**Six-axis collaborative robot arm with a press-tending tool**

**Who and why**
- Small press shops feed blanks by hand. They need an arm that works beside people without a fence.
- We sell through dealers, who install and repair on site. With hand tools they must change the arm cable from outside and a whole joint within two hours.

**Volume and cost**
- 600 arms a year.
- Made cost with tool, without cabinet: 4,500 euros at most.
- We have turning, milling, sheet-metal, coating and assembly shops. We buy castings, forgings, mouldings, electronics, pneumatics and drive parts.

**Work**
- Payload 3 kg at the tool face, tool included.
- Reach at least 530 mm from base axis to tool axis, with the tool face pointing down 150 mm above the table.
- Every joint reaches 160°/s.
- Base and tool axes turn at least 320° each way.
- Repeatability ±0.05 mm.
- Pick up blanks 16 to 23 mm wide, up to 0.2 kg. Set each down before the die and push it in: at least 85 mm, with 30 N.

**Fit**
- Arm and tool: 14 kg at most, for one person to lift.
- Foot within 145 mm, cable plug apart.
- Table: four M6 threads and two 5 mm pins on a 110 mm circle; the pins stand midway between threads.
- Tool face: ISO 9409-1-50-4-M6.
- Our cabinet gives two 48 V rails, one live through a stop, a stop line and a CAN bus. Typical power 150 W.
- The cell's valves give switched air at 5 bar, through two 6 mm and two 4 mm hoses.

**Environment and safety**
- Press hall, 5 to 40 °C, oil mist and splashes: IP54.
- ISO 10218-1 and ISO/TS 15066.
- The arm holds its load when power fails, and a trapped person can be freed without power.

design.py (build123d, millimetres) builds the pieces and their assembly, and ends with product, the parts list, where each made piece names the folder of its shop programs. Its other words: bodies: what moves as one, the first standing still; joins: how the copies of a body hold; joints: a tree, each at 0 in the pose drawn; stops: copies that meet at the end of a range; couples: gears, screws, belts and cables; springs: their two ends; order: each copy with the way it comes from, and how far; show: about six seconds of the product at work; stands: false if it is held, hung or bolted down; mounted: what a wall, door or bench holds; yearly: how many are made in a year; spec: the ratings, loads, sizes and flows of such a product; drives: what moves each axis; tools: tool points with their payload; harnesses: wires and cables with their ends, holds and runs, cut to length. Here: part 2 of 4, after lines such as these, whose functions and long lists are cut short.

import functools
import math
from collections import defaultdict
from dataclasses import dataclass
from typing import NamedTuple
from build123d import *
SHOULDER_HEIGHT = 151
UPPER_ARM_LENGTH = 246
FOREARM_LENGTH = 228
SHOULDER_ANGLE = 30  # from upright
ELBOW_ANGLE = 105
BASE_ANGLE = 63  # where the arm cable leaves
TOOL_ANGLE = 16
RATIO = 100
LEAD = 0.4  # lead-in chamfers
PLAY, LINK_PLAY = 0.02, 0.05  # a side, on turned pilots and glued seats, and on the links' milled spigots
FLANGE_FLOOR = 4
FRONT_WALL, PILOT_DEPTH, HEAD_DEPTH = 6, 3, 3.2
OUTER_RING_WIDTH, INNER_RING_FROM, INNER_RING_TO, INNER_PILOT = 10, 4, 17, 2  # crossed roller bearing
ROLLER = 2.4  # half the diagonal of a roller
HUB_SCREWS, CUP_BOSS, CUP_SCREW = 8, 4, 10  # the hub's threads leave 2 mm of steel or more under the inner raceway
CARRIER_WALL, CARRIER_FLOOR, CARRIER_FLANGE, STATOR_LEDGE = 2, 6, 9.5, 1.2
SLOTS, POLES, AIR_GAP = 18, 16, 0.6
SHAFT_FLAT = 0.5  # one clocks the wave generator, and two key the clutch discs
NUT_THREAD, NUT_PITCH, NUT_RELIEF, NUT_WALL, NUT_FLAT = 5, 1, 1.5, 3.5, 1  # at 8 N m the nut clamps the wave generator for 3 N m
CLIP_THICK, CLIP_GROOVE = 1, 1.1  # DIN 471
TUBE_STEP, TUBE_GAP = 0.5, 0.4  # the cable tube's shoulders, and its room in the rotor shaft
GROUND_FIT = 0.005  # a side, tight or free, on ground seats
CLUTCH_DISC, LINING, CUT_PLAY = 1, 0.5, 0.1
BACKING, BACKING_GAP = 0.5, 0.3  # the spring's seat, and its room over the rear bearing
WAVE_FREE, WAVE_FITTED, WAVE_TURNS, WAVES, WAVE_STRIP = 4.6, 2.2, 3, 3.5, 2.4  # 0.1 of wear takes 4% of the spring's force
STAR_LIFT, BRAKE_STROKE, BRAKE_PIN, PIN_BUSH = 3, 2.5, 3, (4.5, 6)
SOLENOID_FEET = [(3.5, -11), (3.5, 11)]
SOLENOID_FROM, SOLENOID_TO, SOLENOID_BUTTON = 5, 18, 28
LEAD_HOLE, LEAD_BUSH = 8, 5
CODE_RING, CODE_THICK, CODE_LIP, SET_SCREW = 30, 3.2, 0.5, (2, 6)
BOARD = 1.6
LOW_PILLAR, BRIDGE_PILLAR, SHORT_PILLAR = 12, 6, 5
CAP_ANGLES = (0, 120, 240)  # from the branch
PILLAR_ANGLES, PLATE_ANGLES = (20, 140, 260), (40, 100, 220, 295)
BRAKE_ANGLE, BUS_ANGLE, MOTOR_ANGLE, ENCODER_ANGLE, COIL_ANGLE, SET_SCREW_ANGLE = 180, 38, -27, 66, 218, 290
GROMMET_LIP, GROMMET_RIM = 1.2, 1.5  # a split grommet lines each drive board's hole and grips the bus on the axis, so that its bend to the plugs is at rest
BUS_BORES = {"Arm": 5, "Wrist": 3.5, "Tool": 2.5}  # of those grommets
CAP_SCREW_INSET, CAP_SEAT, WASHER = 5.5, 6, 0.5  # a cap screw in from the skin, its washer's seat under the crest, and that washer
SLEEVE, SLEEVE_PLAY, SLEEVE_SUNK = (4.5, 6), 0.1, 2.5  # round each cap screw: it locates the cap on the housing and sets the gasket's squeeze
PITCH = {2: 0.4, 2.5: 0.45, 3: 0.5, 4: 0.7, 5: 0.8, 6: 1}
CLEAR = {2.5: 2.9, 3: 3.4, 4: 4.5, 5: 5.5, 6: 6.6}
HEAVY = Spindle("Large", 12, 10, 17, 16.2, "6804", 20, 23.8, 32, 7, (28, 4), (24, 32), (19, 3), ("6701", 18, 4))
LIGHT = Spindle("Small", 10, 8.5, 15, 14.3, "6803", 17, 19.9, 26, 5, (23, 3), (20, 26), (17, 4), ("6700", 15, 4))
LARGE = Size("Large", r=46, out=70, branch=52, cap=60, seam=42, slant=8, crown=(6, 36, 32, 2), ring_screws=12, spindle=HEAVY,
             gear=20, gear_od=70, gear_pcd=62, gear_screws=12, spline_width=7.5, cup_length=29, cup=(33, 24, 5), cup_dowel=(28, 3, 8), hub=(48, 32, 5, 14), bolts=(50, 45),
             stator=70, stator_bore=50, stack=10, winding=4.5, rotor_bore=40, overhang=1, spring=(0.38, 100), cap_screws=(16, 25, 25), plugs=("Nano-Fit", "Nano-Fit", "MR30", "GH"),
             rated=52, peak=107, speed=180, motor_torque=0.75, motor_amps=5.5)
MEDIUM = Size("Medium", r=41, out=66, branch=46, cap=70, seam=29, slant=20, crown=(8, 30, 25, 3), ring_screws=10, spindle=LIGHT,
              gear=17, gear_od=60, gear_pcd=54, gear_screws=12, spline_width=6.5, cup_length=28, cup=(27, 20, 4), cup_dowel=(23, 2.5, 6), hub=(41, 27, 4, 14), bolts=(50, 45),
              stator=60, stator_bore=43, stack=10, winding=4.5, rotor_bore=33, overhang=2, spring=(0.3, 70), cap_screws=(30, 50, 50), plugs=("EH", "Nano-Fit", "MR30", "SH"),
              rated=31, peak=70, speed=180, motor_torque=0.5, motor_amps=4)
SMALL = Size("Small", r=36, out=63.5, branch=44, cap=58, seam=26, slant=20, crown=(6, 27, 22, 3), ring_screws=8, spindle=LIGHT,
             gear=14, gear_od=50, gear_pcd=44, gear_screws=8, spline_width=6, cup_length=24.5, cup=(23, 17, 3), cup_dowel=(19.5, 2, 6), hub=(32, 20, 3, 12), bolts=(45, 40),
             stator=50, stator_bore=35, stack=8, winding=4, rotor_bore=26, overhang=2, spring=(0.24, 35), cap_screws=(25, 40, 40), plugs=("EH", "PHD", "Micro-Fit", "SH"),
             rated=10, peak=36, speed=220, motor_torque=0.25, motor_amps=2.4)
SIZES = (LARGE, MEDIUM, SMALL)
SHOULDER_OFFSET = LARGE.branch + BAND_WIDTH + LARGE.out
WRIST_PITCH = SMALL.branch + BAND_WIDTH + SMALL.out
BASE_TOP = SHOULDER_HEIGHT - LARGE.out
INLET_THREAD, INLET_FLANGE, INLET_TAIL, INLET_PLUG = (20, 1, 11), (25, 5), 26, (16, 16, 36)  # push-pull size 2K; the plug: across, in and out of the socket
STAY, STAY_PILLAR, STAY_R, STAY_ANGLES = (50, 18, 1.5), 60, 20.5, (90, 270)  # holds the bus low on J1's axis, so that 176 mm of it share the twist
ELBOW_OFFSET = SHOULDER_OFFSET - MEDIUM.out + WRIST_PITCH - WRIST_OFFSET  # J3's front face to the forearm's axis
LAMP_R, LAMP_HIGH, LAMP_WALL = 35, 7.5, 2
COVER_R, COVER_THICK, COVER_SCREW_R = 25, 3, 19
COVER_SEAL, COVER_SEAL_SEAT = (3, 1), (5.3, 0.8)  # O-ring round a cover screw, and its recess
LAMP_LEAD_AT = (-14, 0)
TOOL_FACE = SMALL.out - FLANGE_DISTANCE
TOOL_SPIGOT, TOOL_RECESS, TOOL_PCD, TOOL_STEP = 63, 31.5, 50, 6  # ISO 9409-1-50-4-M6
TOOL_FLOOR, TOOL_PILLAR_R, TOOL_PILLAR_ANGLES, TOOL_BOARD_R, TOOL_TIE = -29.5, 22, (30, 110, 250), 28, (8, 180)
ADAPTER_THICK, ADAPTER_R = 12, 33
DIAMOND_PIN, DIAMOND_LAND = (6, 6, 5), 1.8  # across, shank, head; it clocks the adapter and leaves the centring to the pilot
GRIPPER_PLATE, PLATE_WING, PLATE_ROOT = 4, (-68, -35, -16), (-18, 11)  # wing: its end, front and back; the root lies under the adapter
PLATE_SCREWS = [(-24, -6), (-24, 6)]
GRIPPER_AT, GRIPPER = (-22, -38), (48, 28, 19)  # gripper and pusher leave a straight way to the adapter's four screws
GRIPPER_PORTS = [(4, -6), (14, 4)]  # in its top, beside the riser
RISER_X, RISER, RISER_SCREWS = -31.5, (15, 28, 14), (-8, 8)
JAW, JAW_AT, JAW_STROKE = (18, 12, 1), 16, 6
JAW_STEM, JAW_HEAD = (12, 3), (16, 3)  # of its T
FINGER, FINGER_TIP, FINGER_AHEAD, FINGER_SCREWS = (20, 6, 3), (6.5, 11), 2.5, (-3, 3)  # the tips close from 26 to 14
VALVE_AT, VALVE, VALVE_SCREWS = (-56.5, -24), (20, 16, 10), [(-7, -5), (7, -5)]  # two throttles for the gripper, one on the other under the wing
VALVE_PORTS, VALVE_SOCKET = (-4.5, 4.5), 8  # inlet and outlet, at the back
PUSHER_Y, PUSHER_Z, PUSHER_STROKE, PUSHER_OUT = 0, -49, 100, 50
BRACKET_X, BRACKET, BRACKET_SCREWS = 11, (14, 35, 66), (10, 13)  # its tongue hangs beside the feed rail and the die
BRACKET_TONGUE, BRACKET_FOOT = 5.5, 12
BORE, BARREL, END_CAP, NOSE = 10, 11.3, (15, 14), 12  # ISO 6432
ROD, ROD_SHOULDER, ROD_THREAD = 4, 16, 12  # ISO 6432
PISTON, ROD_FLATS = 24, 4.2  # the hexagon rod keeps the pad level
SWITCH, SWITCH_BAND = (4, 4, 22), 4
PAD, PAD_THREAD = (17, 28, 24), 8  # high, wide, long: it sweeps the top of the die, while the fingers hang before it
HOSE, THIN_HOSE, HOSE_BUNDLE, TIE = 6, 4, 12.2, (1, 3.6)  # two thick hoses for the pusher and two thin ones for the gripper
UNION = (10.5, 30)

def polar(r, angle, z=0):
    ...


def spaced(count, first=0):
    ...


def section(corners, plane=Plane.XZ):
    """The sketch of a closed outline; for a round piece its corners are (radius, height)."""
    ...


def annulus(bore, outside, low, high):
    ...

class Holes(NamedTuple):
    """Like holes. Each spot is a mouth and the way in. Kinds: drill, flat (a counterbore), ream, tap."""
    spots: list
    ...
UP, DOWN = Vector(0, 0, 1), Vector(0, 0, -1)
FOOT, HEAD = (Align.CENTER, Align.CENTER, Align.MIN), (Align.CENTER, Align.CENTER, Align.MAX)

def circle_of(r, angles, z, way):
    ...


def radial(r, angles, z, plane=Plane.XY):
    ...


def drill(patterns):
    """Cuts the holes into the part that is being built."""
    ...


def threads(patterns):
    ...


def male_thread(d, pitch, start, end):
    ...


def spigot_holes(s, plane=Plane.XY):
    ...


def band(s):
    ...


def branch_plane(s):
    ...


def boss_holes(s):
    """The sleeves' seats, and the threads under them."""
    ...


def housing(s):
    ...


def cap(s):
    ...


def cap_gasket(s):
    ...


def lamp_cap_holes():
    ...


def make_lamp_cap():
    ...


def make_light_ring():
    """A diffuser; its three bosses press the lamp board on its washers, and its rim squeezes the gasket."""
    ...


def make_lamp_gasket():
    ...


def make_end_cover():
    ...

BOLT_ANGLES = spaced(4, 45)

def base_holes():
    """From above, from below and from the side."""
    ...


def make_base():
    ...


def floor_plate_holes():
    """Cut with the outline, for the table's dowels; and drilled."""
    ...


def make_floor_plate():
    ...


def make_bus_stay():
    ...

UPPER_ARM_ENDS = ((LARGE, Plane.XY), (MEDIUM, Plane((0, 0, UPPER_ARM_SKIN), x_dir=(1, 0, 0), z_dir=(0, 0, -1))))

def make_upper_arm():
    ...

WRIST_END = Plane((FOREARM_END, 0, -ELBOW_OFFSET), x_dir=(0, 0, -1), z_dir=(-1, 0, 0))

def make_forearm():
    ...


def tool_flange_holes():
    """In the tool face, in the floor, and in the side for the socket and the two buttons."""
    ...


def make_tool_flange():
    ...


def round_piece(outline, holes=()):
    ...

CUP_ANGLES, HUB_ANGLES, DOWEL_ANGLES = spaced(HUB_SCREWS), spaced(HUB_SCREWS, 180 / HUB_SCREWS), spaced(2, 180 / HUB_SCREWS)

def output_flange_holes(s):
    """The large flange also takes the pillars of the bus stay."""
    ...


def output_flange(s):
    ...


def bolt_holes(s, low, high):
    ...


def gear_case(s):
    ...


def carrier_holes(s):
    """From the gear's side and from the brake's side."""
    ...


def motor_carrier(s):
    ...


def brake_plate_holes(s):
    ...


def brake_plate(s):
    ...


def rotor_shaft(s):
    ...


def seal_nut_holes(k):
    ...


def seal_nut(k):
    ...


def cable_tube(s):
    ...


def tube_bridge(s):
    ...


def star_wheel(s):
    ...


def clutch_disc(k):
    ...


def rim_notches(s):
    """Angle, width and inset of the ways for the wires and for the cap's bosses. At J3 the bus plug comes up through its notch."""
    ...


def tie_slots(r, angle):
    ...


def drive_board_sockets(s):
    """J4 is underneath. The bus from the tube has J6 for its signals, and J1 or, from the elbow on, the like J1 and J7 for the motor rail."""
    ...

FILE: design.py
def drive_board(s):
    with BuildPart() as part:
        with BuildSketch():
            Circle(s.board_r)
            Circle(s.spindle.bore / 2, mode=Mode.SUBTRACT)
            for angle, width, inset in rim_notches(s):
                with Locations(polar(s.board_r, angle)):
                    SlotCenterToCenter(2 * inset, width, rotation=angle, mode=Mode.SUBTRACT)
            for port in drive_board_sockets(s).values():
                for peg, behind, beside in port.pegs:
                    with Locations(port.mouth - polar(behind, port.facing) + polar(beside, port.facing + 90)):
                        Circle(peg / 2, mode=Mode.SUBTRACT)
            with Locations(polar(s.brake_r, BRAKE_ANGLE)):
                Circle(4, mode=Mode.SUBTRACT)  # the brake's release button
            with PolarLocations(s.pillar_r, len(PILLAR_ANGLES), PILLAR_ANGLES[0]):
                Circle(1.6, mode=Mode.SUBTRACT)
        extrude(amount=BOARD)
    return part.part


def encoder_board(s):
    with BuildPart() as part:
        with BuildSketch():
            Circle(s.board_r - 8.5)
            with PolarLocations(s.pillar_r / 2, len(PILLAR_ANGLES), PILLAR_ANGLES[0]):
                SlotCenterToCenter(s.pillar_r, 2 * (s.board_r - s.pillar_r))
            Circle(s.spindle.tube / 2 + 1, mode=Mode.SUBTRACT)
            with Locations(polar(s.brake_r + 4, BRAKE_ANGLE)):
                RectangleRounded(20, 16, 1, mode=Mode.SUBTRACT)  # solenoid
            with Locations(polar(s.lead_r + 5, MOTOR_ANGLE)):
                SlotCenterToCenter(9, 7, rotation=MOTOR_ANGLE, mode=Mode.SUBTRACT)
            with PolarLocations(s.pillar_r, len(PILLAR_ANGLES), PILLAR_ANGLES[0]):
                Circle(1.6, mode=Mode.SUBTRACT)
        extrude(amount=BOARD)
    return part.part


def make_lamp_board():
    with BuildPart() as part:
        Cylinder(LAMP_R - LAMP_WALL - 1.5, BOARD, align=FOOT)
        with PolarLocations(COVER_SCREW_R, len(CAP_ANGLES)):
            Hole(1.6)
        with Locations(LAMP_LEAD_AT):
            Hole(5)
    return part.part


def make_tool_board():
    with BuildPart() as part:
        Cylinder(TOOL_BOARD_R, BOARD, align=FOOT)
        with Locations(*[polar(TOOL_PILLAR_R, angle) for angle in TOOL_PILLAR_ANGLES]):
            Hole(1.6)
        extrude(tie_slots(*TOOL_TIE), BOARD, mode=Mode.SUBTRACT)
    return part.part


# ---------------------------------------------------------------- the bought pieces of a drive
def output_bearing_outer(s):
    track, middle, high = s.hub_r + 0.5, FRONT_WALL + OUTER_RING_WIDTH / 2, FRONT_WALL + OUTER_RING_WIDTH
    return round_piece([(track, FRONT_WALL), (s.gear_od / 2 - 0.01, FRONT_WALL, 0.5), (s.gear_od / 2 - 0.01, high, 0.5), (track, high),
                        (track, middle + ROLLER), (track + ROLLER, middle), (track, middle - ROLLER)], bolt_holes(s, FRONT_WALL, high))


def output_bearing_holes(s):
    """Each thread ends 1 beyond its screw."""
    _, circle, size, length = s.hub
    return [Holes(circle_of(circle / 2, HUB_ANGLES, INNER_RING_FROM, UP), size, length - FLANGE_FLOOR - INNER_RING_FROM + 1, "tap"),
            Holes(circle_of(s.cup[1] / 2, CUP_ANGLES, INNER_RING_TO, DOWN), s.cup[2], CUP_SCREW - CUP_BOSS + 1, "tap")]


def cup_dowel_holes(s, way, depth, play=0):
    return [Holes(circle_of(s.cup_dowel[0] / 2, DOWEL_ANGLES, INNER_RING_TO, way), s.cup_dowel[1] + play, depth, "ream")]


def output_bearing_inner(s):
    bore, middle, pilot = s.spindle.tube / 2, FRONT_WALL + OUTER_RING_WIDTH / 2, INNER_RING_FROM + INNER_PILOT
    return round_piece([(bore, pilot), (s.pilot_r, pilot), (s.pilot_r, INNER_RING_FROM, 0.5), (s.hub_r, INNER_RING_FROM), (s.hub_r, middle - ROLLER - 0.45),
                        (s.hub_r + ROLLER + 0.45, middle), (s.hub_r, middle + ROLLER + 0.45), (s.hub_r, INNER_RING_TO - 1), (s.cup[0] / 2, INNER_RING_TO - 1),
                        (s.cup[0] / 2, INNER_RING_TO), (bore, INNER_RING_TO)], output_bearing_holes(s) + cup_dowel_holes(s, DOWN, s.cup_dowel[2] / 2))


def flexspline(s):
    """Its H7 bore centres on the cable tube, and two dowels key it to the output bearing."""
    r, low, boss, bore = s.gear_r - 0.2, INNER_RING_TO, s.cup[0] / 2, s.spindle.tube / 2 + TUBE_STEP
    return round_piece([(bore, low), (boss, low), (boss, low + 0.4), (r - 0.3, low + 0.4, -2), (r - 0.3, s.spline_from - 0.5), (r, s.spline_from), (r, s.spline_to),
                        (r - 0.8, s.spline_to), (r - 0.8, low + 0.9, -1.5), (boss, low + 0.9), (boss, low + CUP_BOSS), (bore, low + CUP_BOSS)],
                       [Holes(circle_of(s.cup[1] / 2, CUP_ANGLES, low, UP), CLEAR[s.cup[2]], CUP_BOSS), *cup_dowel_holes(s, UP, CUP_BOSS, PLAY)])


def circular_spline(s):
    r = s.gear_od / 2 - 0.01
    return round_piece([(s.gear_r, s.spline_from), (r, s.spline_from, 0.5), (r, s.spline_to, 0.5), (s.gear_r, s.spline_to)], bolt_holes(s, s.spline_from, s.spline_to))


def wave_generator(s):
    r, track, ball, hub, high = s.gear_r - 1.1, 0.8 * s.gear_r, 0.07 * s.gear_r, s.spindle.end / 2 + 2, s.spline_to - 0.3
    with BuildPart() as part:
        revolve(section([(0, s.spline_from), (r, s.spline_from, LEAD), (r, high), (track + 0.8 * ball, high), (track + 0.8 * ball, high - 3),
                         (track - 0.8 * ball, high - 3), (track - 0.8 * ball, high), (hub, high), (hub, s.spline_to), (0, s.spline_to)]), Axis.Z)
        with Locations((0, 0, high - 3)), PolarLocations(track, 23, 8):
            Cylinder(ball, 2, align=FOOT)
        with BuildSketch(Plane.XY.offset(s.spline_from)):
            Circle(s.spindle.end / 2)
            with Locations((s.spindle.end / 2 - SHAFT_FLAT + PLAY, 0)):
                Rectangle(5, s.spindle.end, align=(Align.MIN, Align.CENTER), mode=Mode.SUBTRACT)
        extrude(amount=s.spline_width, mode=Mode.SUBTRACT)
    return part.part


def stator_stack(s):
    with BuildPart() as part:
        with BuildSketch(Plane.XY.offset(s.stack_from)):
            Circle(s.stator / 2)
            Circle(s.stator_bore / 2, mode=Mode.SUBTRACT)
            with PolarLocations(s.stator_bore / 2, SLOTS):
                Rectangle(2.4, 1.2, mode=Mode.SUBTRACT)  # slot mouths
        extrude(amount=s.stack)
        chamfer(part.edges().filter_by(GeomType.CIRCLE).group_by(SortBy.RADIUS)[-1], LEAD)
    return part.part


def windings(s):
    outer, inner = s.stator / 2 - STATOR_LEDGE - 0.8, s.stator_bore / 2 + 1.3
    with BuildPart() as part:
        for root, way in ((s.stack_from, -1), (s.stack_to, 1)):
            crest = root + way * s.winding
            revolve(section([(inner, root), (outer, root), (outer, crest, 1), (inner, crest, 1)]), Axis.Z)
            with Locations((0, 0, crest)), PolarLocations((outer + inner) / 2, SLOTS):
                Box(outer - inner + 2, 0.9, 1.5 * s.winding, mode=Mode.SUBTRACT)  # between the coils
    return part.part


def magnet_rotor(s):
    outer = s.stator_bore / 2 - AIR_GAP
    with BuildPart() as part:
        revolve(section([(s.rotor_bore / 2, s.rotor_from, LEAD), *annulus(s.rotor_bore, 2 * outer, s.rotor_from, s.stack_to + s.overhang)[1:]]), Axis.Z)
        with Locations((0, 0, s.rotor_from)), PolarLocations(outer, POLES):
            Box(4, 0.5, s.stack + 2 * s.overhang, align=FOOT, mode=Mode.SUBTRACT)  # between the magnets
    return part.part


def ball_bearing_inner(k):
    return round_piece([(k.journal / 2, 0, 0.3), (k.inner_ring / 2, 0), (k.inner_ring / 2, k.width), (k.journal / 2, k.width, 0.3)])


def ball_bearing_outer(k):
    return round_piece([(k.inner_ring / 2 + 0.2, 0), (k.outer_ring / 2, 0, 0.3), (k.outer_ring / 2, k.width, 0.3), (k.inner_ring / 2 + 0.2, k.width)])


def tube_bearing_ring(k, outer):
    _, outside, width = k.tube_bearing
    middle = (k.tube + outside) / 4
    rim, race = (outside / 2, middle - 0.2) if outer else (k.tube / 2, middle - 0.4)
    return round_piece([(rim, 0, 0.2), (race, 0), (race, width), (rim, width, 0.2)])


def lip_seal(bore, outside, high):
    shaft, r = bore / 2, outside / 2 + 0.05
    return round_piece([(shaft - 0.05, 0.5), (shaft + 0.8, 0.5), (shaft + 1.4, high - 1), (r - 1, high - 1), (r - 1, 0), (r, 0), (r, high, 0.3), (shaft + 0.7, high)])


def shim_ring(k):
    return round_piece(annulus(k.end + 0.1, k.end + 7, 0, BACKING))


def wave_spring(s):
    """The waves of the end turns grow and fade, so that their crests lie in one plane."""
    thick, outer, steps = s.spring[0], s.spindle.end / 2 + WAVE_STRIP + 0.3, 42
    tall = WAVE_FITTED + 0.2
    rise = tall / WAVE_TURNS

    def height(turn):
        low, high = max(rise * (turn - 0.5), 0), min(rise * (turn + 0.5), tall) - thick - 0.01
        return low + (high - low) * math.sin(math.pi * WAVES * turn) ** 2

    rims = [Edge.make_spline([polar(r, 360 * k / steps, height(k / steps)) for k in range(WAVE_TURNS * steps + 1)]) for r in (outer - WAVE_STRIP, outer)]
    with BuildPart() as part:
        extrude(Face.make_surface_from_curves(*rims), amount=thick, dir=UP)
    return part.part


def circlip(k):
    inner = k.groove / 2
    with BuildPart() as part:
        with BuildSketch():
            with Locations((0, 0.45)):
                Circle(inner + 1.75)
            with Locations((0, -inner)):
                Rectangle(10, 8)  # lugs
            Circle(inner + 3.6, mode=Mode.INTERSECT)
            Circle(inner, mode=Mode.SUBTRACT)
            Rectangle(3.3, 2 * inner, align=(Align.CENTER, Align.MAX), mode=Mode.SUBTRACT)
            with Locations((-3.3, -inner - 1.3), (3.3, -inner - 1.3)):
                Circle(0.85, mode=Mode.SUBTRACT)
        extrude(amount=CLIP_THICK)
    return part.part


def code_ring_holes(seat):
    return [Holes(radial(CODE_RING / 2, [SET_SCREW_ANGLE], CODE_THICK / 2), SET_SCREW[0], (CODE_RING - seat) / 2 + 0.2, "tap")]


def code_ring(seat, lip):
    """It is set along its seat by a gauge or, with a lip, stands on the end of its shaft."""
    ledge = [(seat / 2 - 1, CODE_THICK), (seat / 2 - 1, CODE_THICK - lip)] * bool(lip)
    return round_piece([(seat / 2, 0, 0.1), (CODE_RING / 2, 0), (CODE_RING / 2, CODE_THICK), *ledge, (seat / 2, CODE_THICK - lip)], code_ring_holes(seat))


def grommet(hole, wall, length):
    r, bore, lip = hole / 2 - PLAY, hole / 2 - wall, 1.4 * wall
    return round_piece([(bore, -length), (r, -length, 0.2), (r, 0), (hole / 2 + 1, 0), (hole / 2 + 1, lip), (bore, lip, -1.2 * wall)])


def bus_grommet(hole, bore):
    """Slit along one side: it goes round the bus once the plugs are through, and the hole squeezes it shut."""
    groove, rim, low, high = hole / 2 + 0.1, hole / 2 + GROMMET_RIM, -GROMMET_LIP, BOARD + GROMMET_LIP
    with BuildPart() as part:
        revolve(section([(bore / 2, low, -1), (rim, low, -0.6), (rim, 0), (groove, 0), (groove, BOARD), (rim, BOARD), (rim, high, -0.6), (bore / 2, high, -1)]), Axis.Z)
        Box(0.1, hole, 2 * hole, align=(Align.CENTER, Align.MAX, Align.CENTER), mode=Mode.SUBTRACT)
    return part.part


def make_pin_bush():
    outside, length = PIN_BUSH
    return round_piece([(BRAKE_PIN / 2, -length), (outside / 2 + 0.01, -length, 0.3), (outside / 2 + 0.01, 0), (BRAKE_PIN / 2, 0, 0.1)])


def make_solenoid():
    with BuildPart() as part:
        with Locations((0, 0, SOLENOID_FROM)):
            Box(11, 14, SOLENOID_TO - SOLENOID_FROM, align=FOOT)
            with Locations((0, 0, 1)):
                Box(11, 12, SOLENOID_TO - SOLENOID_FROM - 2, align=FOOT, mode=Mode.SUBTRACT)
            Cylinder(5.2, SOLENOID_TO - SOLENOID_FROM, align=FOOT)  # coil
        for x, y in SOLENOID_FEET:
            with Locations((x - 0.5, math.copysign(6.5, y))):
                Box(5, 1, SOLENOID_FROM, align=FOOT)
            with Locations((x - 0.5, math.copysign(9.75, y))):
                Box(5, 7.5, 1, align=FOOT)
            with Locations((x, y)):
                Hole(1.35)
        Hole(BRAKE_PIN / 2 + 0.1)
    return part.part


def make_brake_plunger():
    """Drawn released. Without power the spring lifts its collar into the star wheel's way; a finger on its button frees the joint."""
    pin = BRAKE_PIN / 2 - 0.03
    return round_piece([(0, -6.5), (pin, -6.5, LEAD), (pin, 0), (4.5, 0), (4.5, BRAKE_STROKE, 0.3), (pin, BRAKE_STROKE), (pin, SOLENOID_BUTTON),
                        (3, SOLENOID_BUTTON), (3, SOLENOID_BUTTON + 1.5, LEAD), (0, SOLENOID_BUTTON + 1.5)])


def make_brake_spring():
    return round_piece(annulus(4, 4.8, SOLENOID_TO, SOLENOID_BUTTON))


# ---------------------------------------------------------------- standard parts
KEY = {2.5: 2, 3: 2.5, 4: 3, 5: 4, 6: 5}
CAP_HEAD = {2.5: 4.5, 3: 5.5, 4: 7, 5: 8.5, 6: 10}


def hexagon(across_flats, z):
    with BuildSketch(Plane.XY.offset(z)) as sketch:
        RegularPolygon(across_flats / 2, 6, major_radius=False, rotation=30)
    return sketch.sketch


@functools.cache
def cap_screw(d, length):
    with BuildPart() as part:
        revolve(section([(0, -length), (d / 2, -length, 0.12 * d), (d / 2, 0), (CAP_HEAD[d] / 2, 0), (CAP_HEAD[d] / 2, d, 0.1 * d), (0, d)]), Axis.Z)
        extrude(hexagon(KEY[d], d), -0.55 * d, mode=Mode.SUBTRACT)
    return part.part


@functools.cache
def countersunk_m3(length):
    with BuildPart() as part:
        revolve(section([(0, -length), (1.5, -length, 0.36), (1.5, -1.86), (3.36, 0), (0, 0)]), Axis.Z)
        extrude(hexagon(2, 0), -1.3, mode=Mode.SUBTRACT)
    return part.part


def set_screw(d, length):
    with BuildPart() as part:
        revolve(section([(0, -length), (d / 2, -length, 0.12 * d), (d / 2, 0), (0, 0)]), Axis.Z)
        extrude(hexagon(0.45 * d, 0), -0.8 * d, mode=Mode.SUBTRACT)
    return part.part


def dowel(d, length):
    return round_piece([(0, 0), (d / 2, 0, 0.1 * d), (d / 2, length, 0.1 * d), (0, length)])


def spring_pin(d, length):
    with BuildPart() as part:
        revolve(section([(0.3 * d, 0), (d / 2, 0, 0.1 * d), (d / 2, length, 0.1 * d), (0.3 * d, length)]), Axis.Z)
        Box(d, 0.12 * d, length, align=(Align.MIN, Align.CENTER, Align.MIN), mode=Mode.SUBTRACT)
    return part.part


def o_ring(bore, cord):
    with BuildPart() as part:
        Torus((bore + cord) / 2, cord / 2)
    return part.part


STUD = 6


def pillar_thread(length):
    return min(STUD, length - 1)


def pillar(length):
    with BuildPart() as part:
        extrude(hexagon(5.5, 0), length)
        Cylinder(1.5, STUD, align=HEAD)
        with Locations((0, 0, length)):
            Cylinder(1.5, pillar_thread(length), align=HEAD, mode=Mode.SUBTRACT)
    return part.part


ARM_CABLE = 8.5
LATCH_AT, LATCH = -3, 0.4  # the plug's latches in the socket


def make_arm_socket():
    (thread, _, held), (flange, high), (plug, deep, _) = INLET_THREAD, INLET_FLANGE, INLET_PLUG
    bore, body = plug / 2 + PLAY, thread / 2 - 1
    with BuildPart() as part:
        revolve(section([(0, -INLET_TAIL), (body, -INLET_TAIL, 1), (body, -held), (thread / 2, -held, 0.6), (thread / 2, 0), (flange / 2, 0), (flange / 2, high, 1),
                         (bore, high, LEAD), (bore, high - deep), (0, high - deep)]), Axis.Z)
        revolve(section(annulus(plug, 2 * (bore + LATCH), LATCH_AT - 2, LATCH_AT)), Axis.Z, mode=Mode.SUBTRACT)
        with Locations((0, 0, high)), PolarLocations(flange / 2, 2, 90):
            Box(4, 3, 2.5, align=HEAD, mode=Mode.SUBTRACT)  # for a pin spanner
    return part.part


def make_arm_plug():
    (across, deep, out), mouth = INLET_PLUG, INLET_FLANGE[1]
    r, end = across / 2, mouth + out
    return round_piece([(r - 1, mouth - deep), (r, mouth - deep, LEAD), (r, LATCH_AT - 2), (r + LATCH, LATCH_AT), (r, LATCH_AT), (r, end - 12, 0.5), (r - 1.5, end - 12),
                        (r - 1.5, end - 10), (r - 0.5, end - 10), (r - 0.5, end, 2), (0, end), (0, mouth), (r - 1, mouth)])


PORT_TAIL = 8


def make_button():
    return round_piece([(0, -PORT_TAIL), (3.4, -PORT_TAIL), (3.4, -4.5), (4, -4.5), (4, 0), (5.5, 0), (5.5, 1.5, 0.5), (3.2, 1.5), (3.2, 2.3, -0.5), (0, 2.3)])


def make_tool_socket():
    return round_piece([(0, -PORT_TAIL), (4.2, -PORT_TAIL), (4.2, -4.5), (5, -4.5), (5, 0), (6.5, 0), (6.5, 3, 0.5), (4, 3), (4, -3), (2.7, -3), (2.7, 2.5), (0, 2.5)],
                       [Holes(circle_of(1.7, spaced(7), 2.5, DOWN) + circle_of(0, [0], 2.5, DOWN), 0.7, 4)])


# ---------------------------------------------------------------- tool
PLATE_UNDERSIDE = -ADAPTER_THICK - GRIPPER_PLATE
GRIPPER_TOP = PLATE_UNDERSIDE - RISER[2]
JAW_FACE = GRIPPER_TOP - GRIPPER[2] - JAW[2]
BRACKET_SPOTS = [(BRACKET_X - BRACKET_SCREWS[0], PUSHER_Y + side * BRACKET_SCREWS[1]) for side in (-1, 1)]
BRACKET_TOP = -ADAPTER_THICK - PUSHER_Z
ADAPTER_PILOT, ADAPTER_SEAT = 4, 5.5
ELBOW_HIGH, ELBOW_REACH, ELBOW_TOP = 7.5, 16, 13
NEEDLE_THREAD = (3, 3)
SMALL_ELBOW_HIGH, SMALL_ELBOW_REACH = 7, 12
CYLINDER_LENGTH = 2 * END_CAP[1] + PISTON + PUSHER_STROKE
CYLINDER_PORTS = [Vector(END_CAP[0] / 2, 0, z) for z in (END_CAP[1] / 2, CYLINDER_LENGTH - END_CAP[1] / 2)]
SWITCH_AT = [(END_CAP[1] + 3, 115, UP), (CYLINDER_LENGTH - END_CAP[1] - 7, -50, DOWN)]  # band, angle from the top, way of the lead
SWITCH_R = (BARREL + SWITCH[0]) / 2 + 0.1
ROD_TIP = -ROD_SHOULDER - ROD_THREAD - PUSHER_OUT


def adapter_holes():
    """From below and from above."""
    bolts, under = circle_of(TOOL_PCD / 2, BOLT_ANGLES, -ADAPTER_THICK, UP), lambda spots: [(Vector(x, y, -ADAPTER_THICK), UP) for x, y in spots]
    return ([Holes(bolts, 11, ADAPTER_THICK - ADAPTER_SEAT, "flat"), Holes(bolts, CLEAR[6], ADAPTER_THICK),
             Holes(under(BRACKET_SPOTS), 4, 9.2, "tap", blind=True), Holes(under(PLATE_SCREWS), 3, 7, "tap", blind=True)],
            [Holes(circle_of(TOOL_PCD / 2, [0], 0, DOWN), *DIAMOND_PIN[:2], "ream", blind=True)])


def adapter_outline():
    pilot = TOOL_RECESS / 2 - PLAY
    return [(0, -ADAPTER_THICK), (ADAPTER_R, -ADAPTER_THICK, LEAD), (ADAPTER_R, 0, LEAD), (pilot, 0), (pilot, ADAPTER_PILOT, LEAD), (0, ADAPTER_PILOT)]


def make_adapter_plate():
    return round_piece(adapter_outline(), sum(adapter_holes(), []))


def make_diamond_pin():
    """Its head bears on two lands, toward Y, and is relieved toward X."""
    across, shank, head = DIAMOND_PIN
    r, land = across / 2, DIAMOND_LAND / 2
    with BuildPart() as part:
        revolve(section([(0, -shank), (r + GROUND_FIT, -shank, 0.6), (r + GROUND_FIT, 0), (r - GROUND_FIT, 0), (r - GROUND_FIT, head, 0.6), (0, head)]), Axis.Z)
        with BuildSketch(), PolarLocations(0, 2):
            Polygon((land, -r), (across, -r), (across, r), (land, r), (0.75 * r, 0), align=None)
        extrude(amount=head, mode=Mode.SUBTRACT)
    return part.part


def gripper_plate_outline():
    (end, front, back), (root, half) = PLATE_WING, PLATE_ROOT
    left, right, tip = RISER_X - RISER[0] / 2, RISER_X + RISER[0] / 2, GRIPPER_AT[1] - RISER[1] / 2
    corners = [(right, tip), (right, -half), (root, -half), (root, half), (left, half), (left, back), (end, back), (end, front), (left, front), (left, tip)]
    return [(x, y, -2) for x, y in corners]


def gripper_plate_holes():
    """For the screws into the adapter, into the gripper, and through the valves."""
    return [Holes([(Vector(x, y, 0), UP) for x, y in PLATE_SCREWS], CLEAR[3], GRIPPER_PLATE, sink=6.7),
            Holes([(Vector(RISER_X, GRIPPER_AT[1] + y, GRIPPER_PLATE), DOWN) for y in RISER_SCREWS], CLEAR[3], GRIPPER_PLATE, sink=6.7),
            Holes([(Vector(VALVE_AT) + Vector(at), UP) for at in VALVE_SCREWS], 3, GRIPPER_PLATE, "tap")]


def make_gripper_plate():
    with BuildPart() as part:
        extrude(section(gripper_plate_outline(), Plane.XY), GRIPPER_PLATE, dir=UP)
        drill(gripper_plate_holes())
    return part.part


def riser_holes():
    return [Holes([(Vector(0, y, 0), DOWN) for y in RISER_SCREWS], CLEAR[3], RISER[2])]


def block_outline(length, width, corner=3):
    return [(x * length / 2, y * width / 2, -corner) for x, y in ((1, -1), (1, 1), (-1, 1), (-1, -1))]


def make_riser():
    with BuildPart() as part:
        extrude(section(block_outline(*RISER[:2], 2), Plane.XY), RISER[2], dir=DOWN)
        drill(riser_holes())
    return part.part


def bracket_holes():
    """Z is the cylinder's axis and X points up. For the cylinder's nose, and for the two screws."""
    before, beside = BRACKET_SCREWS
    return ([Holes([(Vector(0, 0, -BRACKET_TONGUE), UP)], NOSE + 0.2, BRACKET_TONGUE)],
            [Holes([(Vector(BRACKET_TOP, side * beside, -before), Vector(-1, 0, 0)) for side in (-1, 1)], CLEAR[4], BRACKET_FOOT)])


def bracket_outline():
    return [(x + BRACKET_TOP - BRACKET[2] / 2, y, corner) for x, y, corner in block_outline(BRACKET[2], BRACKET[1], 1)]


def make_cylinder_bracket():
    with BuildPart() as part:
        extrude(section(bracket_outline(), Plane.XY), BRACKET[0], dir=DOWN)
        with Locations((BRACKET_TOP - BRACKET_FOOT, 0, -BRACKET_TONGUE)):
            Box(*BRACKET[::-1], align=(Align.MAX, Align.CENTER, Align.MAX), mode=Mode.SUBTRACT)
        drill(sum(bracket_holes(), []))
    return part.part


def finger_holes():
    return [Holes([(Vector(FINGER_AHEAD + x, 0, FINGER[2]), DOWN) for x in FINGER_SCREWS], CLEAR[2.5], FINGER[2])]


def make_finger():
    """Z points away from the jaw; the tip stands at the front, toward -X, and grips with its side."""
    with BuildPart() as part:
        extrude(section(block_outline(*FINGER[:2], 1), Plane.XY), FINGER_TIP[1])
        with Locations((FINGER_TIP[0], 0, FINGER[2])):
            Box(FINGER[0], FINGER[1], FINGER_TIP[1], align=FOOT, mode=Mode.SUBTRACT)
        drill(finger_holes())
    return part.part


def gripper_holes():
    """In its top: the two ports, and the threads for the riser's screws."""
    return [Holes([(Vector(port), DOWN) for port in GRIPPER_PORTS], 5, 5, "tap"), Holes([(Vector(RISER_X - GRIPPER_AT[0], y, 0), DOWN) for y in RISER_SCREWS], 3, 9, "tap")]


def make_gripper_body():
    with BuildPart() as part:
        Box(*GRIPPER, align=HEAD)
        chamfer(part.edges().filter_by(Axis.X), 0.5)
        with Locations(*[(side * (JAW_AT - JAW_STROKE / 2), 0, -GRIPPER[2]) for side in (-1, 1)]):  # a T slot for each jaw
            Box(JAW[1] + JAW_STROKE, JAW_STEM[0] + 0.1, JAW_STEM[1], align=FOOT, mode=Mode.SUBTRACT)
            with Locations((0, 0, JAW_STEM[1] - 0.05)):
                Box(JAW[1] + JAW_STROKE, JAW_HEAD[0] + 0.1, JAW_HEAD[1] + 0.1, align=FOOT, mode=Mode.SUBTRACT)
        drill(gripper_holes())
    return part.part


def jaw_holes():
    return [Holes([(Vector(x, 0, 0), DOWN) for x in FINGER_SCREWS], 2.5, 5, "tap")]


def make_gripper_jaw():
    """It slides along Y."""
    with BuildPart() as part:
        Box(JAW[0], JAW[1], JAW[2] - 0.1, align=HEAD)
        Box(JAW_STEM[0], JAW[1], JAW[2] + JAW_STEM[1], align=HEAD)
        with Locations((0, 0, -JAW[2] - JAW_STEM[1])):
            Box(JAW_HEAD[0], JAW[1], JAW_HEAD[1], align=HEAD)
        drill(jaw_holes())
    return part.part


def throttle_holes():
    """The needle's thread in its front, toward -Y, and the holes for its screws."""
    return [Holes([(Vector(0, -VALVE[1] / 2, 0), BACK)], *NEEDLE_THREAD, "tap"), Holes([(Vector(*at, VALVE[2] / 2), DOWN) for at in VALVE_SCREWS], CLEAR[3], VALVE[2])]

def make_throttle_valve():
    deep = VALVE[1]
    with BuildPart() as part:
        Box(*VALVE)
        fillet(part.edges().filter_by(Axis.Y), 2)
        with Locations(*[Plane((x, deep / 2, 0), z_dir=(0, 1, 0)) for x in VALVE_PORTS]):
            Cylinder(THIN_HOSE / 2 + 2, VALVE_SOCKET, align=FOOT)
            Cylinder(THIN_HOSE / 2, VALVE_SOCKET, align=FOOT, mode=Mode.SUBTRACT)
            Cylinder(1.2, deep / 2 + 2, align=HEAD, mode=Mode.SUBTRACT)
        with Locations(Plane((VALVE_PORTS[0], 0, 0), z_dir=(1, 0, 0))):
            Cylinder(1, VALVE_PORTS[1] - VALVE_PORTS[0], align=FOOT, mode=Mode.SUBTRACT)
        drill(throttle_holes())
    return part.part


def make_needle():
    d, deep = NEEDLE_THREAD
    with BuildPart() as part:
        extrude(hexagon(7, 0), 2)
        revolve(section([(0, -deep), (d / 2, -deep), (d / 2, 5), (3, 5, 0.3), (3, 8, 0.5), (0, 8)]), Axis.Z)
    return part.part


def cylinder_ports():
    return [Holes([(port, Vector(-1, 0, 0)) for port in CYLINDER_PORTS], 5, 5, "tap")]


def make_cylinder_body():
    """The rod points to -Z."""
    r, front, back = END_CAP[0] / 2, END_CAP[1], CYLINDER_LENGTH - END_CAP[1]
    with BuildPart() as part:
        revolve(section([(0, -NOSE), (NOSE / 2, -NOSE, 0.6), (NOSE / 2, 0), (r, 0, 0.5), (r, front, 0.5), (BARREL / 2, front), (BARREL / 2, back), (r, back, 0.5),
                         (r, CYLINDER_LENGTH, 0.5), (0, CYLINDER_LENGTH), (0, back), (BORE / 2, back), (BORE / 2, front), (0, front)], Plane.YZ), Axis.Z)
        extrude(hexagon(ROD_FLATS + 0.1, -NOSE), NOSE + front, mode=Mode.SUBTRACT)
        drill(cylinder_ports())
    return part.part


def make_cylinder_rod():
    shoulder, piston = ROD_TIP + ROD_THREAD, END_CAP[1] + PUSHER_STROKE - PUSHER_OUT
    with BuildPart() as part:
        revolve(section([(0, ROD_TIP), (ROD / 2, ROD_TIP, LEAD), (ROD / 2, shoulder), (0, shoulder)]), Axis.Z)
        extrude(hexagon(ROD_FLATS, shoulder), piston - shoulder)
        with Locations((0, 0, piston)):
            Cylinder(BORE / 2 - 0.05, PISTON, align=FOOT)
    return part.part


def make_cylinder_switch():
    """The band is at one end of the switch, and the lead leaves the other toward Z."""
    with BuildPart() as part:
        revolve(section(annulus(BARREL, BARREL + 1.6, -SWITCH_BAND / 2, SWITCH_BAND / 2), Plane.YZ), Axis.Z)
        with Locations((SWITCH_R, 0, -SWITCH_BAND / 2)):
            Box(*SWITCH, align=FOOT)
        with Locations((-BARREL / 2 - 5, 0)):
            Box(9.5, 3, SWITCH_BAND)  # ears of the clip
        with Locations((-BARREL / 2 - 8, 0)):
            Cylinder(2.5, 8, rotation=(90, 0, 0))  # and its screw
    return part.part


def pad_outline():
    return block_outline(*PAD[:2], 0.5)


def pad_holes():
    return [Holes([(Vector(), DOWN)], 4, PAD_THREAD + 2, "tap", blind=True)]


def make_pusher_pad():
    with BuildPart() as part:
        extrude(section(pad_outline(), Plane.XY), PAD[2], dir=DOWN)
        drill(pad_holes())
    return part.part


def nut(d, across_flats, high):
    with BuildPart() as part:
        extrude(hexagon(across_flats, 0), high)
        Hole(d / 2)
    return part.part


def elbow(r, high, reach, top, holes=()):
    """An angled push-in fitting on an M5 stud; its hose leaves toward X."""
    with BuildPart() as part:
        revolve(section([(0, -4), (2.5, -4), (2.5, 0), (3.4, 0), (3.4, 2.8), (r, 2.8), (r, top, -0.8), (0, top)], Plane.YZ), Axis.Z)
        extrude(hexagon(8, 0), 2.5)
        with Locations(Plane((0, 0, high), z_dir=(1, 0, 0))):
            Cylinder(r - 0.7, reach, align=FOOT)
            Cylinder(THIN_HOSE / 2, reach, align=FOOT, mode=Mode.SUBTRACT)
        with Locations((0, 0, -4)):
            Cylinder(1.2, high + 4, align=FOOT, mode=Mode.SUBTRACT)
        drill(holes)
    return part.part


def fitting_holes():
    return [Holes([(Vector(0, 0, ELBOW_TOP), DOWN)], *NEEDLE_THREAD, "tap")]


def make_elbow_fitting():
    return elbow(5, ELBOW_HIGH, ELBOW_REACH, ELBOW_TOP, fitting_holes())


def make_small_elbow():
    return elbow(4, SMALL_ELBOW_HIGH, SMALL_ELBOW_REACH, SMALL_ELBOW_HIGH + 4.5)


def make_hose_union():
    """The thick hose goes in from +Z."""
    r, end = UNION[0] / 2, UNION[1] / 2
    return round_piece([(THIN_HOSE / 2, -end), (r - 1, -end, 0.5), (r - 1, -6), (r, -4), (r, end, 0.5), (HOSE / 2, end), (HOSE / 2, 1), (1.3, 1), (1.3, -1), (THIN_HOSE / 2, -1)])


class Eye(NamedTuple):
    """The small loop of a tie: its place round the link, how far the hoses lie askew, its bore, and the pitch of two things side by side in it."""
    angle: float
    skew: float
    bore: float = HOSE_BUNDLE
    pitch: float = 0

    def plane(self, r):
        skew, lift = math.radians(self.skew), 0.75 if self.pitch else 0.1  # a long eye lies over the next tie
        return Plane(polar(r + TIE[0] + lift + self.bore / 2, self.angle), x_dir=polar(1, self.angle), z_dir=polar(math.sin(skew), self.angle + 90, math.cos(skew)))


def hose_tie(r, head_angle, eyes):
    """One loop round a link of that radius, and the eyes on it."""
    thick, width = TIE
    with BuildPart() as part:
        revolve(section(annulus(2 * (r + 0.1), 2 * (r + thick), -width / 2, width / 2), Plane.YZ), Axis.Z)
        for eye in eyes:
            with BuildSketch(eye.plane(r)):
                for across, mode in ((eye.bore + 1.6 * thick, Mode.ADD), (eye.bore, Mode.SUBTRACT)):
                    if eye.pitch:
                        SlotCenterToCenter(eye.pitch, across, rotation=90, mode=mode)
                    else:
                        Circle(across / 2, mode=mode)
            extrude(amount=width / 2, both=True)
        with PolarLocations(r + 2.4, 1, head_angle):
            Box(4, 5, width + 2)
    return part.part


# ---------------------------------------------------------------- the made pieces that come in three sizes
def make_large_housing():
    return housing(LARGE)


def make_medium_housing():
    return housing(MEDIUM)


def make_small_housing():
    return housing(SMALL)


def make_large_cap():
    return cap(LARGE)


def make_medium_cap():
    return cap(MEDIUM)


def make_small_cap():
    return cap(SMALL)


def make_large_band():
    return band(LARGE)


def make_medium_band():
    return band(MEDIUM)


def make_small_band():
    return band(SMALL)


def make_large_cap_gasket():
    return cap_gasket(LARGE)


def make_medium_cap_gasket():
    return cap_gasket(MEDIUM)


def make_small_cap_gasket():
    return cap_gasket(SMALL)


def make_large_output_flange():
    return output_flange(LARGE)


def make_medium_output_flange():
    return output_flange(MEDIUM)


def make_small_output_flange():
    return output_flange(SMALL)


def make_large_gear_case():
    return gear_case(LARGE)


def make_medium_gear_case():
    return gear_case(MEDIUM)


def make_small_gear_case():
    return gear_case(SMALL)


def make_large_motor_carrier():
    return motor_carrier(LARGE)


def make_medium_motor_carrier():
    return motor_carrier(MEDIUM)


def make_small_motor_carrier():
    return motor_carrier(SMALL)


def make_large_brake_plate():
    return brake_plate(LARGE)


def make_medium_brake_plate():
    return brake_plate(MEDIUM)


def make_small_brake_plate():
    return brake_plate(SMALL)


def make_large_rotor_shaft():
    return rotor_shaft(LARGE)


def make_medium_rotor_shaft():
    return rotor_shaft(MEDIUM)


def make_small_rotor_shaft():
    return rotor_shaft(SMALL)


def make_large_cable_tube():
    return cable_tube(LARGE)


def make_medium_cable_tube():
    return cable_tube(MEDIUM)


def make_small_cable_tube():
    return cable_tube(SMALL)


def make_large_seal_nut():
    return seal_nut(HEAVY)


def make_small_seal_nut():
    return seal_nut(LIGHT)


def make_large_tube_bridge():
    return tube_bridge(LARGE)


def make_medium_tube_bridge():
    return tube_bridge(MEDIUM)


def make_small_tube_bridge():
    return tube_bridge(SMALL)


def make_large_star_wheel():
    return star_wheel(LARGE)


def make_medium_star_wheel():
    return star_wheel(MEDIUM)


def make_small_star_wheel():
    return star_wheel(SMALL)


def make_large_clutch_disc():
    return clutch_disc(HEAVY)


def make_small_clutch_disc():
    return clutch_disc(LIGHT)


def make_large_encoder_board():
    return encoder_board(LARGE)


def make_medium_encoder_board():
    return encoder_board(MEDIUM)


def make_small_encoder_board():
    return encoder_board(SMALL)


def make_large_drive_board():
    return drive_board(LARGE)


def make_medium_drive_board():
    return drive_board(MEDIUM)


def make_small_drive_board():
    return drive_board(SMALL)


# ---------------------------------------------------------------- where the joints lie
def leaning(angle):
    return Vector(-math.sin(math.radians(angle)), 0, math.cos(math.radians(angle)))


def joint_plane(s, centre, to_cap, to_branch):
    return Plane(centre - to_cap * s.out, x_dir=to_branch, z_dir=to_cap)


def within(outer, inner):
    return Plane(outer.location * inner.location)


RIGHT, BACK = Vector(1, 0, 0), Vector(0, 1, 0)
ALONG_UPPER_ARM, ALONG_FOREARM = leaning(SHOULDER_ANGLE), leaning(SHOULDER_ANGLE + ELBOW_ANGLE)
WRIST_ANGLE = SHOULDER_ANGLE + ELBOW_ANGLE - 90  # brings J5 level
CENTRE_1 = UP * SHOULDER_HEIGHT
CENTRE_2 = CENTRE_1 - BACK * SHOULDER_OFFSET
CENTRE_3 = CENTRE_2 + ALONG_UPPER_ARM * UPPER_ARM_LENGTH
CENTRE_4 = CENTRE_3 + BACK * (MEDIUM.out + ELBOW_OFFSET) + ALONG_FOREARM * FOREARM_LENGTH
CENTRE_5 = CENTRE_4 - BACK * WRIST_PITCH
CENTRE_6 = CENTRE_5 - RIGHT * WRIST_PITCH
SIZE = {1: LARGE, 2: LARGE, 3: MEDIUM, 4: SMALL, 5: SMALL, 6: SMALL}
HOUSING = {1: joint_plane(LARGE, CENTRE_1, UP, -BACK), 2: joint_plane(LARGE, CENTRE_2, -BACK, ALONG_UPPER_ARM),
           3: joint_plane(MEDIUM, CENTRE_3, -BACK, -ALONG_UPPER_ARM), 4: joint_plane(SMALL, CENTRE_4, BACK, -ALONG_FOREARM),
           5: joint_plane(SMALL, CENTRE_5, RIGHT, BACK), 6: joint_plane(SMALL, CENTRE_6, UP, RIGHT)}
BRANCH = {n: within(HOUSING[n], branch_plane(SIZE[n])) for n in SIZE}
BASE = Plane((0, 0, 0), x_dir=polar(1, BASE_ANGLE), z_dir=UP)
OUTPUT = {1: BASE.offset(BASE_TOP), 2: BRANCH[1], 3: Plane(HOUSING[3].origin, x_dir=ALONG_FOREARM, z_dir=-BACK),
          4: BRANCH[5], 5: BRANCH[6], 6: Plane(HOUSING[6].origin, x_dir=polar(1, TOOL_ANGLE), z_dir=UP)}
TOOL = OUTPUT[6].offset(TOOL_FACE)
LINKS = ["base", "shoulder", "upper arm", "forearm", "wrist 1", "wrist 2", "flange"]
# The housings of J1 and J2 turn round their outputs; the others turn their outputs.
HOUSING_LINK = {n: LINKS[n if n < 3 else n - 1] for n in SIZE}
OUTPUT_LINK = {n: LINKS[n - 1 if n < 3 else n] for n in SIZE}

# ---------------------------------------------------------------- pieces
PIECES, MAKERS = {}, {}
CAST = "aluminium A356"  # heat treated to T6 before it is machined
BAR, HARD_BAR, SHEET = "aluminium 6061-T6", "aluminium 7075-T6", "aluminium 5052-H32"
RED, SILVER = "#a81c34 paint", "#c6c8cc paint"


def made(name, maker, material, finish, holes=()):
    MAKERS[name] = maker
    PIECES[name] = {"folder": name.lower().replace(" ", "_"), "material": material, "finish": finish}
    if threads(holes):
        PIECES[name]["threads"] = threads(holes)


def bought(name, maker, sold_as, material=None, finish=None, grams=None, **more):
    MAKERS[name] = maker
    PIECES[name] = {key: value for key, value in dict(bought=sold_as, material=material, finish=finish, grams=grams, **more).items() if value}


def screw(name, d, length):  # class 12.9, set with thread locker
    bought(name, lambda: cap_screw(d, length), f"ISO4762 M{d}x{length}", finish="blackened steel")


def countersunk(name, length):
    bought(name, lambda: countersunk_m3(length), f"ISO10642 M3x{length}")


def list_size(s, grams):
    """Grams: output bearing's rings; circular spline, flexspline, wave generator; stack, windings, rotor."""
    of = lambda function: functools.partial(function, s)
    for name, function, material, finish, holes in (
            ("housing", housing, CAST, RED, boss_holes(s)[1]), ("cap", cap, CAST, SILVER, ()), ("band", band, "silicone", "#d4d5d6 rubber", ()),
            ("cap gasket", cap_gasket, "foam", "#d4d5d6 rubber", ()), ("output flange", output_flange, HARD_BAR, "aluminium", output_flange_holes(s) + spigot_holes(s)),
            ("gear case", gear_case, BAR, "aluminium", ()), ("motor carrier", motor_carrier, BAR, "aluminium", sum(carrier_holes(s), [])),
            ("brake plate", brake_plate, BAR, "aluminium", brake_plate_holes(s)), ("rotor shaft", rotor_shaft, "steel C45", "steel", ()),
            ("cable tube", cable_tube, "stainless steel 304", "stainless steel", ()), ("star wheel", star_wheel, "spring steel", "steel", ()),
            ("tube bridge", tube_bridge, SHEET, "aluminium", ()), ("encoder board", encoder_board, "FR4", "green plastic", ()), ("drive board", drive_board, "FR4", "green plastic", ())):
        made(f"{s.name} {name}", of(function), material, finish, holes)
    bearing = f"bolted crossed roller bearing for cup set {s.gear}, {s.spindle.tube} x {s.gear_od} x 13, with lip seal"
    gear = f"strain wave reducer, cup component set {s.gear}, high torque, hollow wave generator, {RATIO} to 1, {s.rated} N m"
    motor = f"frameless torque motor {s.stator} x {s.stack}, bore {s.rotor_bore}, 48 V, {s.motor_torque} N m at {s.motor_amps} A"
    for (name, function, sold_as, material, finish), mass in zip((
            ("output bearing outer ring", output_bearing_outer, bearing, "bearing steel", "ground steel"),
            ("output bearing inner ring", output_bearing_inner, bearing, "bearing steel", "ground steel"),
            ("circular spline", circular_spline, gear, "ductile iron", "grey steel"), ("flexspline", flexspline, gear, "alloy steel", "bright steel"),
            ("wave generator", wave_generator, gear, "bearing steel", "bright steel"), ("stator", stator_stack, motor, "laminated silicon steel", "steel"),
            ("stator windings", windings, motor, "copper, potted", "copper"), ("magnet rotor", magnet_rotor, motor, "steel ring with neodymium magnets", "nickel")), grams):
        bought(f"{s.name} {name}", of(function), sold_as, material, finish, mass)
    PIECES[f"{s.name} output bearing inner ring"]["threads"] = threads(output_bearing_holes(s))
    PIECES[f"{s.name} rotor shaft"]["threads"] = [male_thread(s.spindle.end, NUT_PITCH, s.spline_from, s.spline_from - NUT_THREAD)]
    _, pin, length = s.cup_dowel
    bought(f"{s.name} cup dowel", lambda: dowel(pin + 2 * GROUND_FIT, length), f"hardened dowel pin ISO 8734 {pin} m6 x {length}", "hardened steel", "ground steel", round(0.006 * pin ** 2 * length, 2))
    screw(f"{s.name} gear screw", 3, s.bolts[0])
    screw(f"{s.name} module screw", 3, s.bolts[1])
    screw(f"{s.name} cup screw", s.cup[2], CUP_SCREW)
    screw(f"{s.name} flange screw", *s.hub[2:])
    bought(f"{s.name} wave spring", of(wave_spring), f"crest-to-crest wave spring for {s.spindle.end} mm shaft, {WAVE_TURNS} turns, free height {WAVE_FREE}, {s.spring[1]} N at {WAVE_FITTED}",
           "spring steel", "bright steel", round(3.5 * s.spring[0], 1), flexible=True)


def list_spindle(k):
    of = lambda function: functools.partial(function, k)
    bought(f"{k.name} ball bearing inner ring", of(ball_bearing_inner), f"BEARING {k.bearing}")
    bought(f"{k.name} ball bearing outer ring", of(ball_bearing_outer), f"BEARING {k.bearing}")
    bought(f"{k.name} shaft seal", lambda: lip_seal(k.journal, *k.seal), f"rotary shaft seal {k.journal} x {k.seal[0]} x {k.seal[1]}, nbr", "rubber NBR", "black rubber", 1.5)
    bought(f"{k.name} friction washer", lambda: round_piece(annulus(*k.lining, 0, LINING)), "friction washer of dry clutch lining, {} x {} x {}, friction 0.3 to 0.45".format(*k.lining, LINING),
           "phenolic with aramid fibre", "#5a4a3a plastic", round(0.0007 * (k.lining[1] ** 2 - k.lining[0] ** 2), 1))
    bought(f"{k.name} backing washer", of(shim_ring), f"shim ring DIN 988 {k.end} x {k.end + 7} x {BACKING}", "spring steel", "bright steel", 0.8)
    made(f"{k.name} clutch disc", of(clutch_disc), "spring steel", "steel")
    made(f"{k.name} seal nut", of(seal_nut), HARD_BAR, "aluminium", seal_nut_holes(k))
    track, (bearing, outside, width) = k.tube + 2 * TUBE_STEP, k.tube_bearing
    bought(f"{k.name} tube seal", lambda: lip_seal(track, *k.tube_seal), "rotary shaft seal {:g} x {} x {}, nbr".format(track, *k.tube_seal), "rubber NBR", "black rubber", 1)
    for ring in ("inner", "outer"):
        bought(f"{k.name} tube bearing {ring} ring", functools.partial(tube_bearing_ring, k, ring == "outer"), f"thin ball bearing {bearing} ZZ, {k.tube} x {outside} x {width}",
               "bearing steel", "ground steel", round(0.009 * (outside ** 2 - k.tube ** 2), 1))
    bought(f"{k.name} flange grommet", lambda: grommet(k.tube, (k.tube - k.bore) / 2, FLANGE_FLOOR + INNER_RING_FROM + 1.5), f"nylon grommet bush for a hole of {k.tube}", "PA6", "black plastic", 0.4)
    bought(f"{k.name} circlip", of(circlip), f"shaft circlip DIN 471 {k.end} x 1, groove {k.groove} x 1.1", "spring steel", "blackened spring steel", 0.8, flexible=True)
    for name, seat, lip, kind in (("motor", k.end, CODE_LIP, "read incrementally"), ("output", k.tube, 0, "absolute 19 bit")):
        bought(f"{k.name} {name} encoder ring", functools.partial(code_ring, seat, lip), f"magnetic encoder ring {CODE_RING}, bore {seat} H6, 32 pole pairs of 1.28, {kind}",
               "steel with ferrite track", "blackened steel", 12, threads=threads(code_ring_holes(seat)))
    screw(f"{k.name} plate screw", 3, k.width + 7)


list_size(LARGE, (135, 160, 100, 56, 84, 89, 104, 62))
list_size(MEDIUM, (100, 120, 65, 30, 50, 68, 72, 54))
list_size(SMALL, (75, 70, 42, 18, 30, 40, 38, 33))
list_spindle(HEAVY)
list_spindle(LIGHT)
made("Base", make_base, CAST, SILVER, sum(base_holes(), []))
made("Floor plate", make_floor_plate, SHEET, "aluminium", floor_plate_holes()[1])
made("Bus stay", make_bus_stay, SHEET, "aluminium")
made("Upper arm", make_upper_arm, CAST, SILVER, [h for s, plane in UPPER_ARM_ENDS for h in spigot_holes(s, plane)])
made("Forearm", make_forearm, CAST, SILVER, spigot_holes(SMALL, WRIST_END))
made("Lamp cap", make_lamp_cap, CAST, SILVER, lamp_cap_holes()[0])
made("Light ring", make_light_ring, "PC", "#c4f7c8 plastic")
made("Lamp gasket", make_lamp_gasket, "foam", "#d4d5d6 rubber")
made("End cover", make_end_cover, BAR, "aluminium")
made("Lamp board", make_lamp_board, "FR4", "green plastic")
made("Tool flange", make_tool_flange, BAR, "aluminium", sum(tool_flange_holes(), []))
made("Tool board", make_tool_board, "FR4", "green plastic")
made("Adapter plate", make_adapter_plate, BAR, "aluminium", adapter_holes()[0])
made("Gripper plate", make_gripper_plate, SHEET, "aluminium", gripper_plate_holes())
made("Riser", make_riser, BAR, "aluminium")
made("Cylinder bracket", make_cylinder_bracket, BAR, "aluminium", bracket_holes()[0])
made("Finger", make_finger, "steel C45", "blackened steel")
made("Pusher pad", make_pusher_pad, "phenolic laminate", "#5a3420 plastic", pad_holes())
BRAKE = "brake solenoid with locking plunger and return spring, 12 V, 1.5 W continuous, stroke 2.5"
bought("Brake solenoid", make_solenoid, BRAKE, "zinc steel", "zinc steel", 10)
bought("Brake plunger", make_brake_plunger, BRAKE, "hardened steel", "steel", 3)
bought("Brake spring", make_brake_spring, BRAKE, "spring steel", "steel", 0.1, flexible=True)
bought("Pin bush", make_pin_bush, "wrapped composite bush {} x {} x {}".format(BRAKE_PIN, *PIN_BUSH), "mild steel strip with sintered bronze and PTFE lining", "tin-plated steel", 0.4)
for (name, bore), k in zip(BUS_BORES.items(), (HEAVY, LIGHT, LIGHT)):
    bought(f"{name} bus grommet", functools.partial(bus_grommet, k.bore, bore), f"split rubber grommet, {k.bore} x {bore}, {BOARD} mm panel", "rubber NBR", "black rubber", 0.4)
for length in (SHORT_PILLAR, BRIDGE_PILLAR, LOW_PILLAR, STAY_PILLAR):
    bought(f"Pillar {length}", functools.partial(pillar, length), f"male-female hexagon standoff M3 x {length} + 6, 5.5 across flats, brass", "brass", "brass", round(0.22 * length, 1),
           threads=[male_thread(3, 0.5, 0, -STUD), {**male_thread(3, 0.5, length, length - pillar_thread(length)), "male": False}])
countersunk("Ring screw", 10)
countersunk("Floor screw", 8)
countersunk("Cover screw", 16)
for length in sorted({length for s in SIZES for length in s.cap_screws}):
    screw(f"Cap screw {length}", 3, length)
bought("Cap sleeve", lambda: round_piece([(1.6, 0), (SLEEVE[0] / 2, 0, 0.2), (SLEEVE[0] / 2, SLEEVE[1], 0.2), (1.6, SLEEVE[1])]),
       "round spacer sleeve for M3, {} x {}".format(*SLEEVE), "stainless steel", "stainless steel", 0.4)
bought("Set screw", lambda: set_screw(*SET_SCREW), "ISO4026 M{}x{}".format(*SET_SCREW))
screw("Board screw", 3, 5)
screw("Earth screw", 3, 4)
screw("Solenoid screw", 2.5, 6)
screw("Adapter screw", 6, 12)
countersunk("Gripper screw", 25)
countersunk("Gripper plate screw", 10)
screw("Valve screw", 3, 25)
screw("Bracket screw", 4, 20)
screw("Finger screw", 2.5, 6)
bought("Earth washer", lambda: round_piece(annulus(3.2, 7, 0, 1)), "serrated earthing washer M3, 7 x 1", "zinc steel", "zinc steel", 0.2)
bought("Sealing washer", lambda: round_piece(annulus(3.05, 5.7, 0, WASHER)), f"nylon sealing washer M3, 5.7 x {WASHER}", "PA6", "black plastic", 0.01)
bought("Board washer", lambda: round_piece(annulus(3.2, 7, 0, WASHER)), "NYLON M3")
bought("Cover seal", lambda: o_ring(*COVER_SEAL), "ORING {}x{}".format(*COVER_SEAL))
bought("Lead bush", lambda: grommet(LEAD_HOLE, 0.5, LEAD_BUSH), f"nylon grommet bush for a hole of {LEAD_HOLE}", "PA6", "black plastic", 0.1)
bought("Clocking pin", lambda: spring_pin(3, 8), "slotted spring pin ISO 8752 3 x 8, heavy duty, 6.32 kN", "spring steel", "oiled spring steel", 0.3, flexible=True)
bought("Tool dowel", make_diamond_pin, "diamond locating pin {}, shank m6 x {}, head g6 x {}".format(*DIAMOND_PIN), "hardened steel", "steel", 2)
bought("Arm socket", make_arm_socket, "sealed push-pull panel socket, size 2K, 10 pins, 8 A, keyed", "brass, chrome plated", "chrome", 30,
       threads=[male_thread(*INLET_THREAD[:2], 0, -INLET_THREAD[2])])
bought("Arm plug", make_arm_plug, "sealed push-pull cable plug, size 2K, 10 pins, 8 A, keyed", "brass, chrome plated", "chrome", 35)
bought("Button", make_button, "sealed panel push button M8 x 0.75, momentary, 24 V 0.5 A", "stainless steel", "stainless steel", 4, threads=[male_thread(8, 0.75, 0, -4.5)])
bought("Tool socket", make_tool_socket, "circular connector M8 A, 8 pins, panel, front mount, 30 V, 1.5 A", "brass, nickel plated", "nickel", 6, threads=[male_thread(10, 0.75, 0, -4.5)])
GRIPPER_UNIT, PUSHER_UNIT = "low parallel gripper with two air cylinders of 12, stroke 12, 48 N at 5 bar", f"round air cylinder {BORE} x {PUSHER_STROKE}, non-rotating hexagon rod, magnetic piston, 39 N at 5 bar"
bought("Gripper body", make_gripper_body, GRIPPER_UNIT, "aluminium", "aluminium", 95, threads=threads(gripper_holes()))
bought("Gripper jaw", make_gripper_jaw, GRIPPER_UNIT, "stainless steel", "steel", 8, threads=threads(jaw_holes()))
bought("Pusher cylinder", make_cylinder_body, PUSHER_UNIT, "stainless steel 304 and aluminium", "stainless steel", 48,
       threads=[male_thread(NOSE, 1.25, 0, -NOSE), *threads(cylinder_ports())])
bought("Pusher rod", make_cylinder_rod, PUSHER_UNIT, "stainless steel", "chrome", 16, threads=[male_thread(ROD, PITCH[ROD], ROD_TIP + ROD_THREAD, ROD_TIP)])
bought("Cylinder switch", make_cylinder_switch, "reed switch with band clip for a round cylinder, 24 V 40 mA", "PA6", "white plastic", 2, flexible=True)
bought("Lock nut", lambda: nut(ROD, 7, 3.2), "ISO4032 M4")
bought("Nose nut", lambda: nut(NOSE, 18, 6), "ISO4035 M12x1.25")
ANGLED_THROTTLE = f"one-way flow control fitting, angled, M5, for {THIN_HOSE} mm tube, 10 bar"
LINE_THROTTLE = f"one-way flow control valve, stackable, push-in for {THIN_HOSE} mm tube, 10 bar"
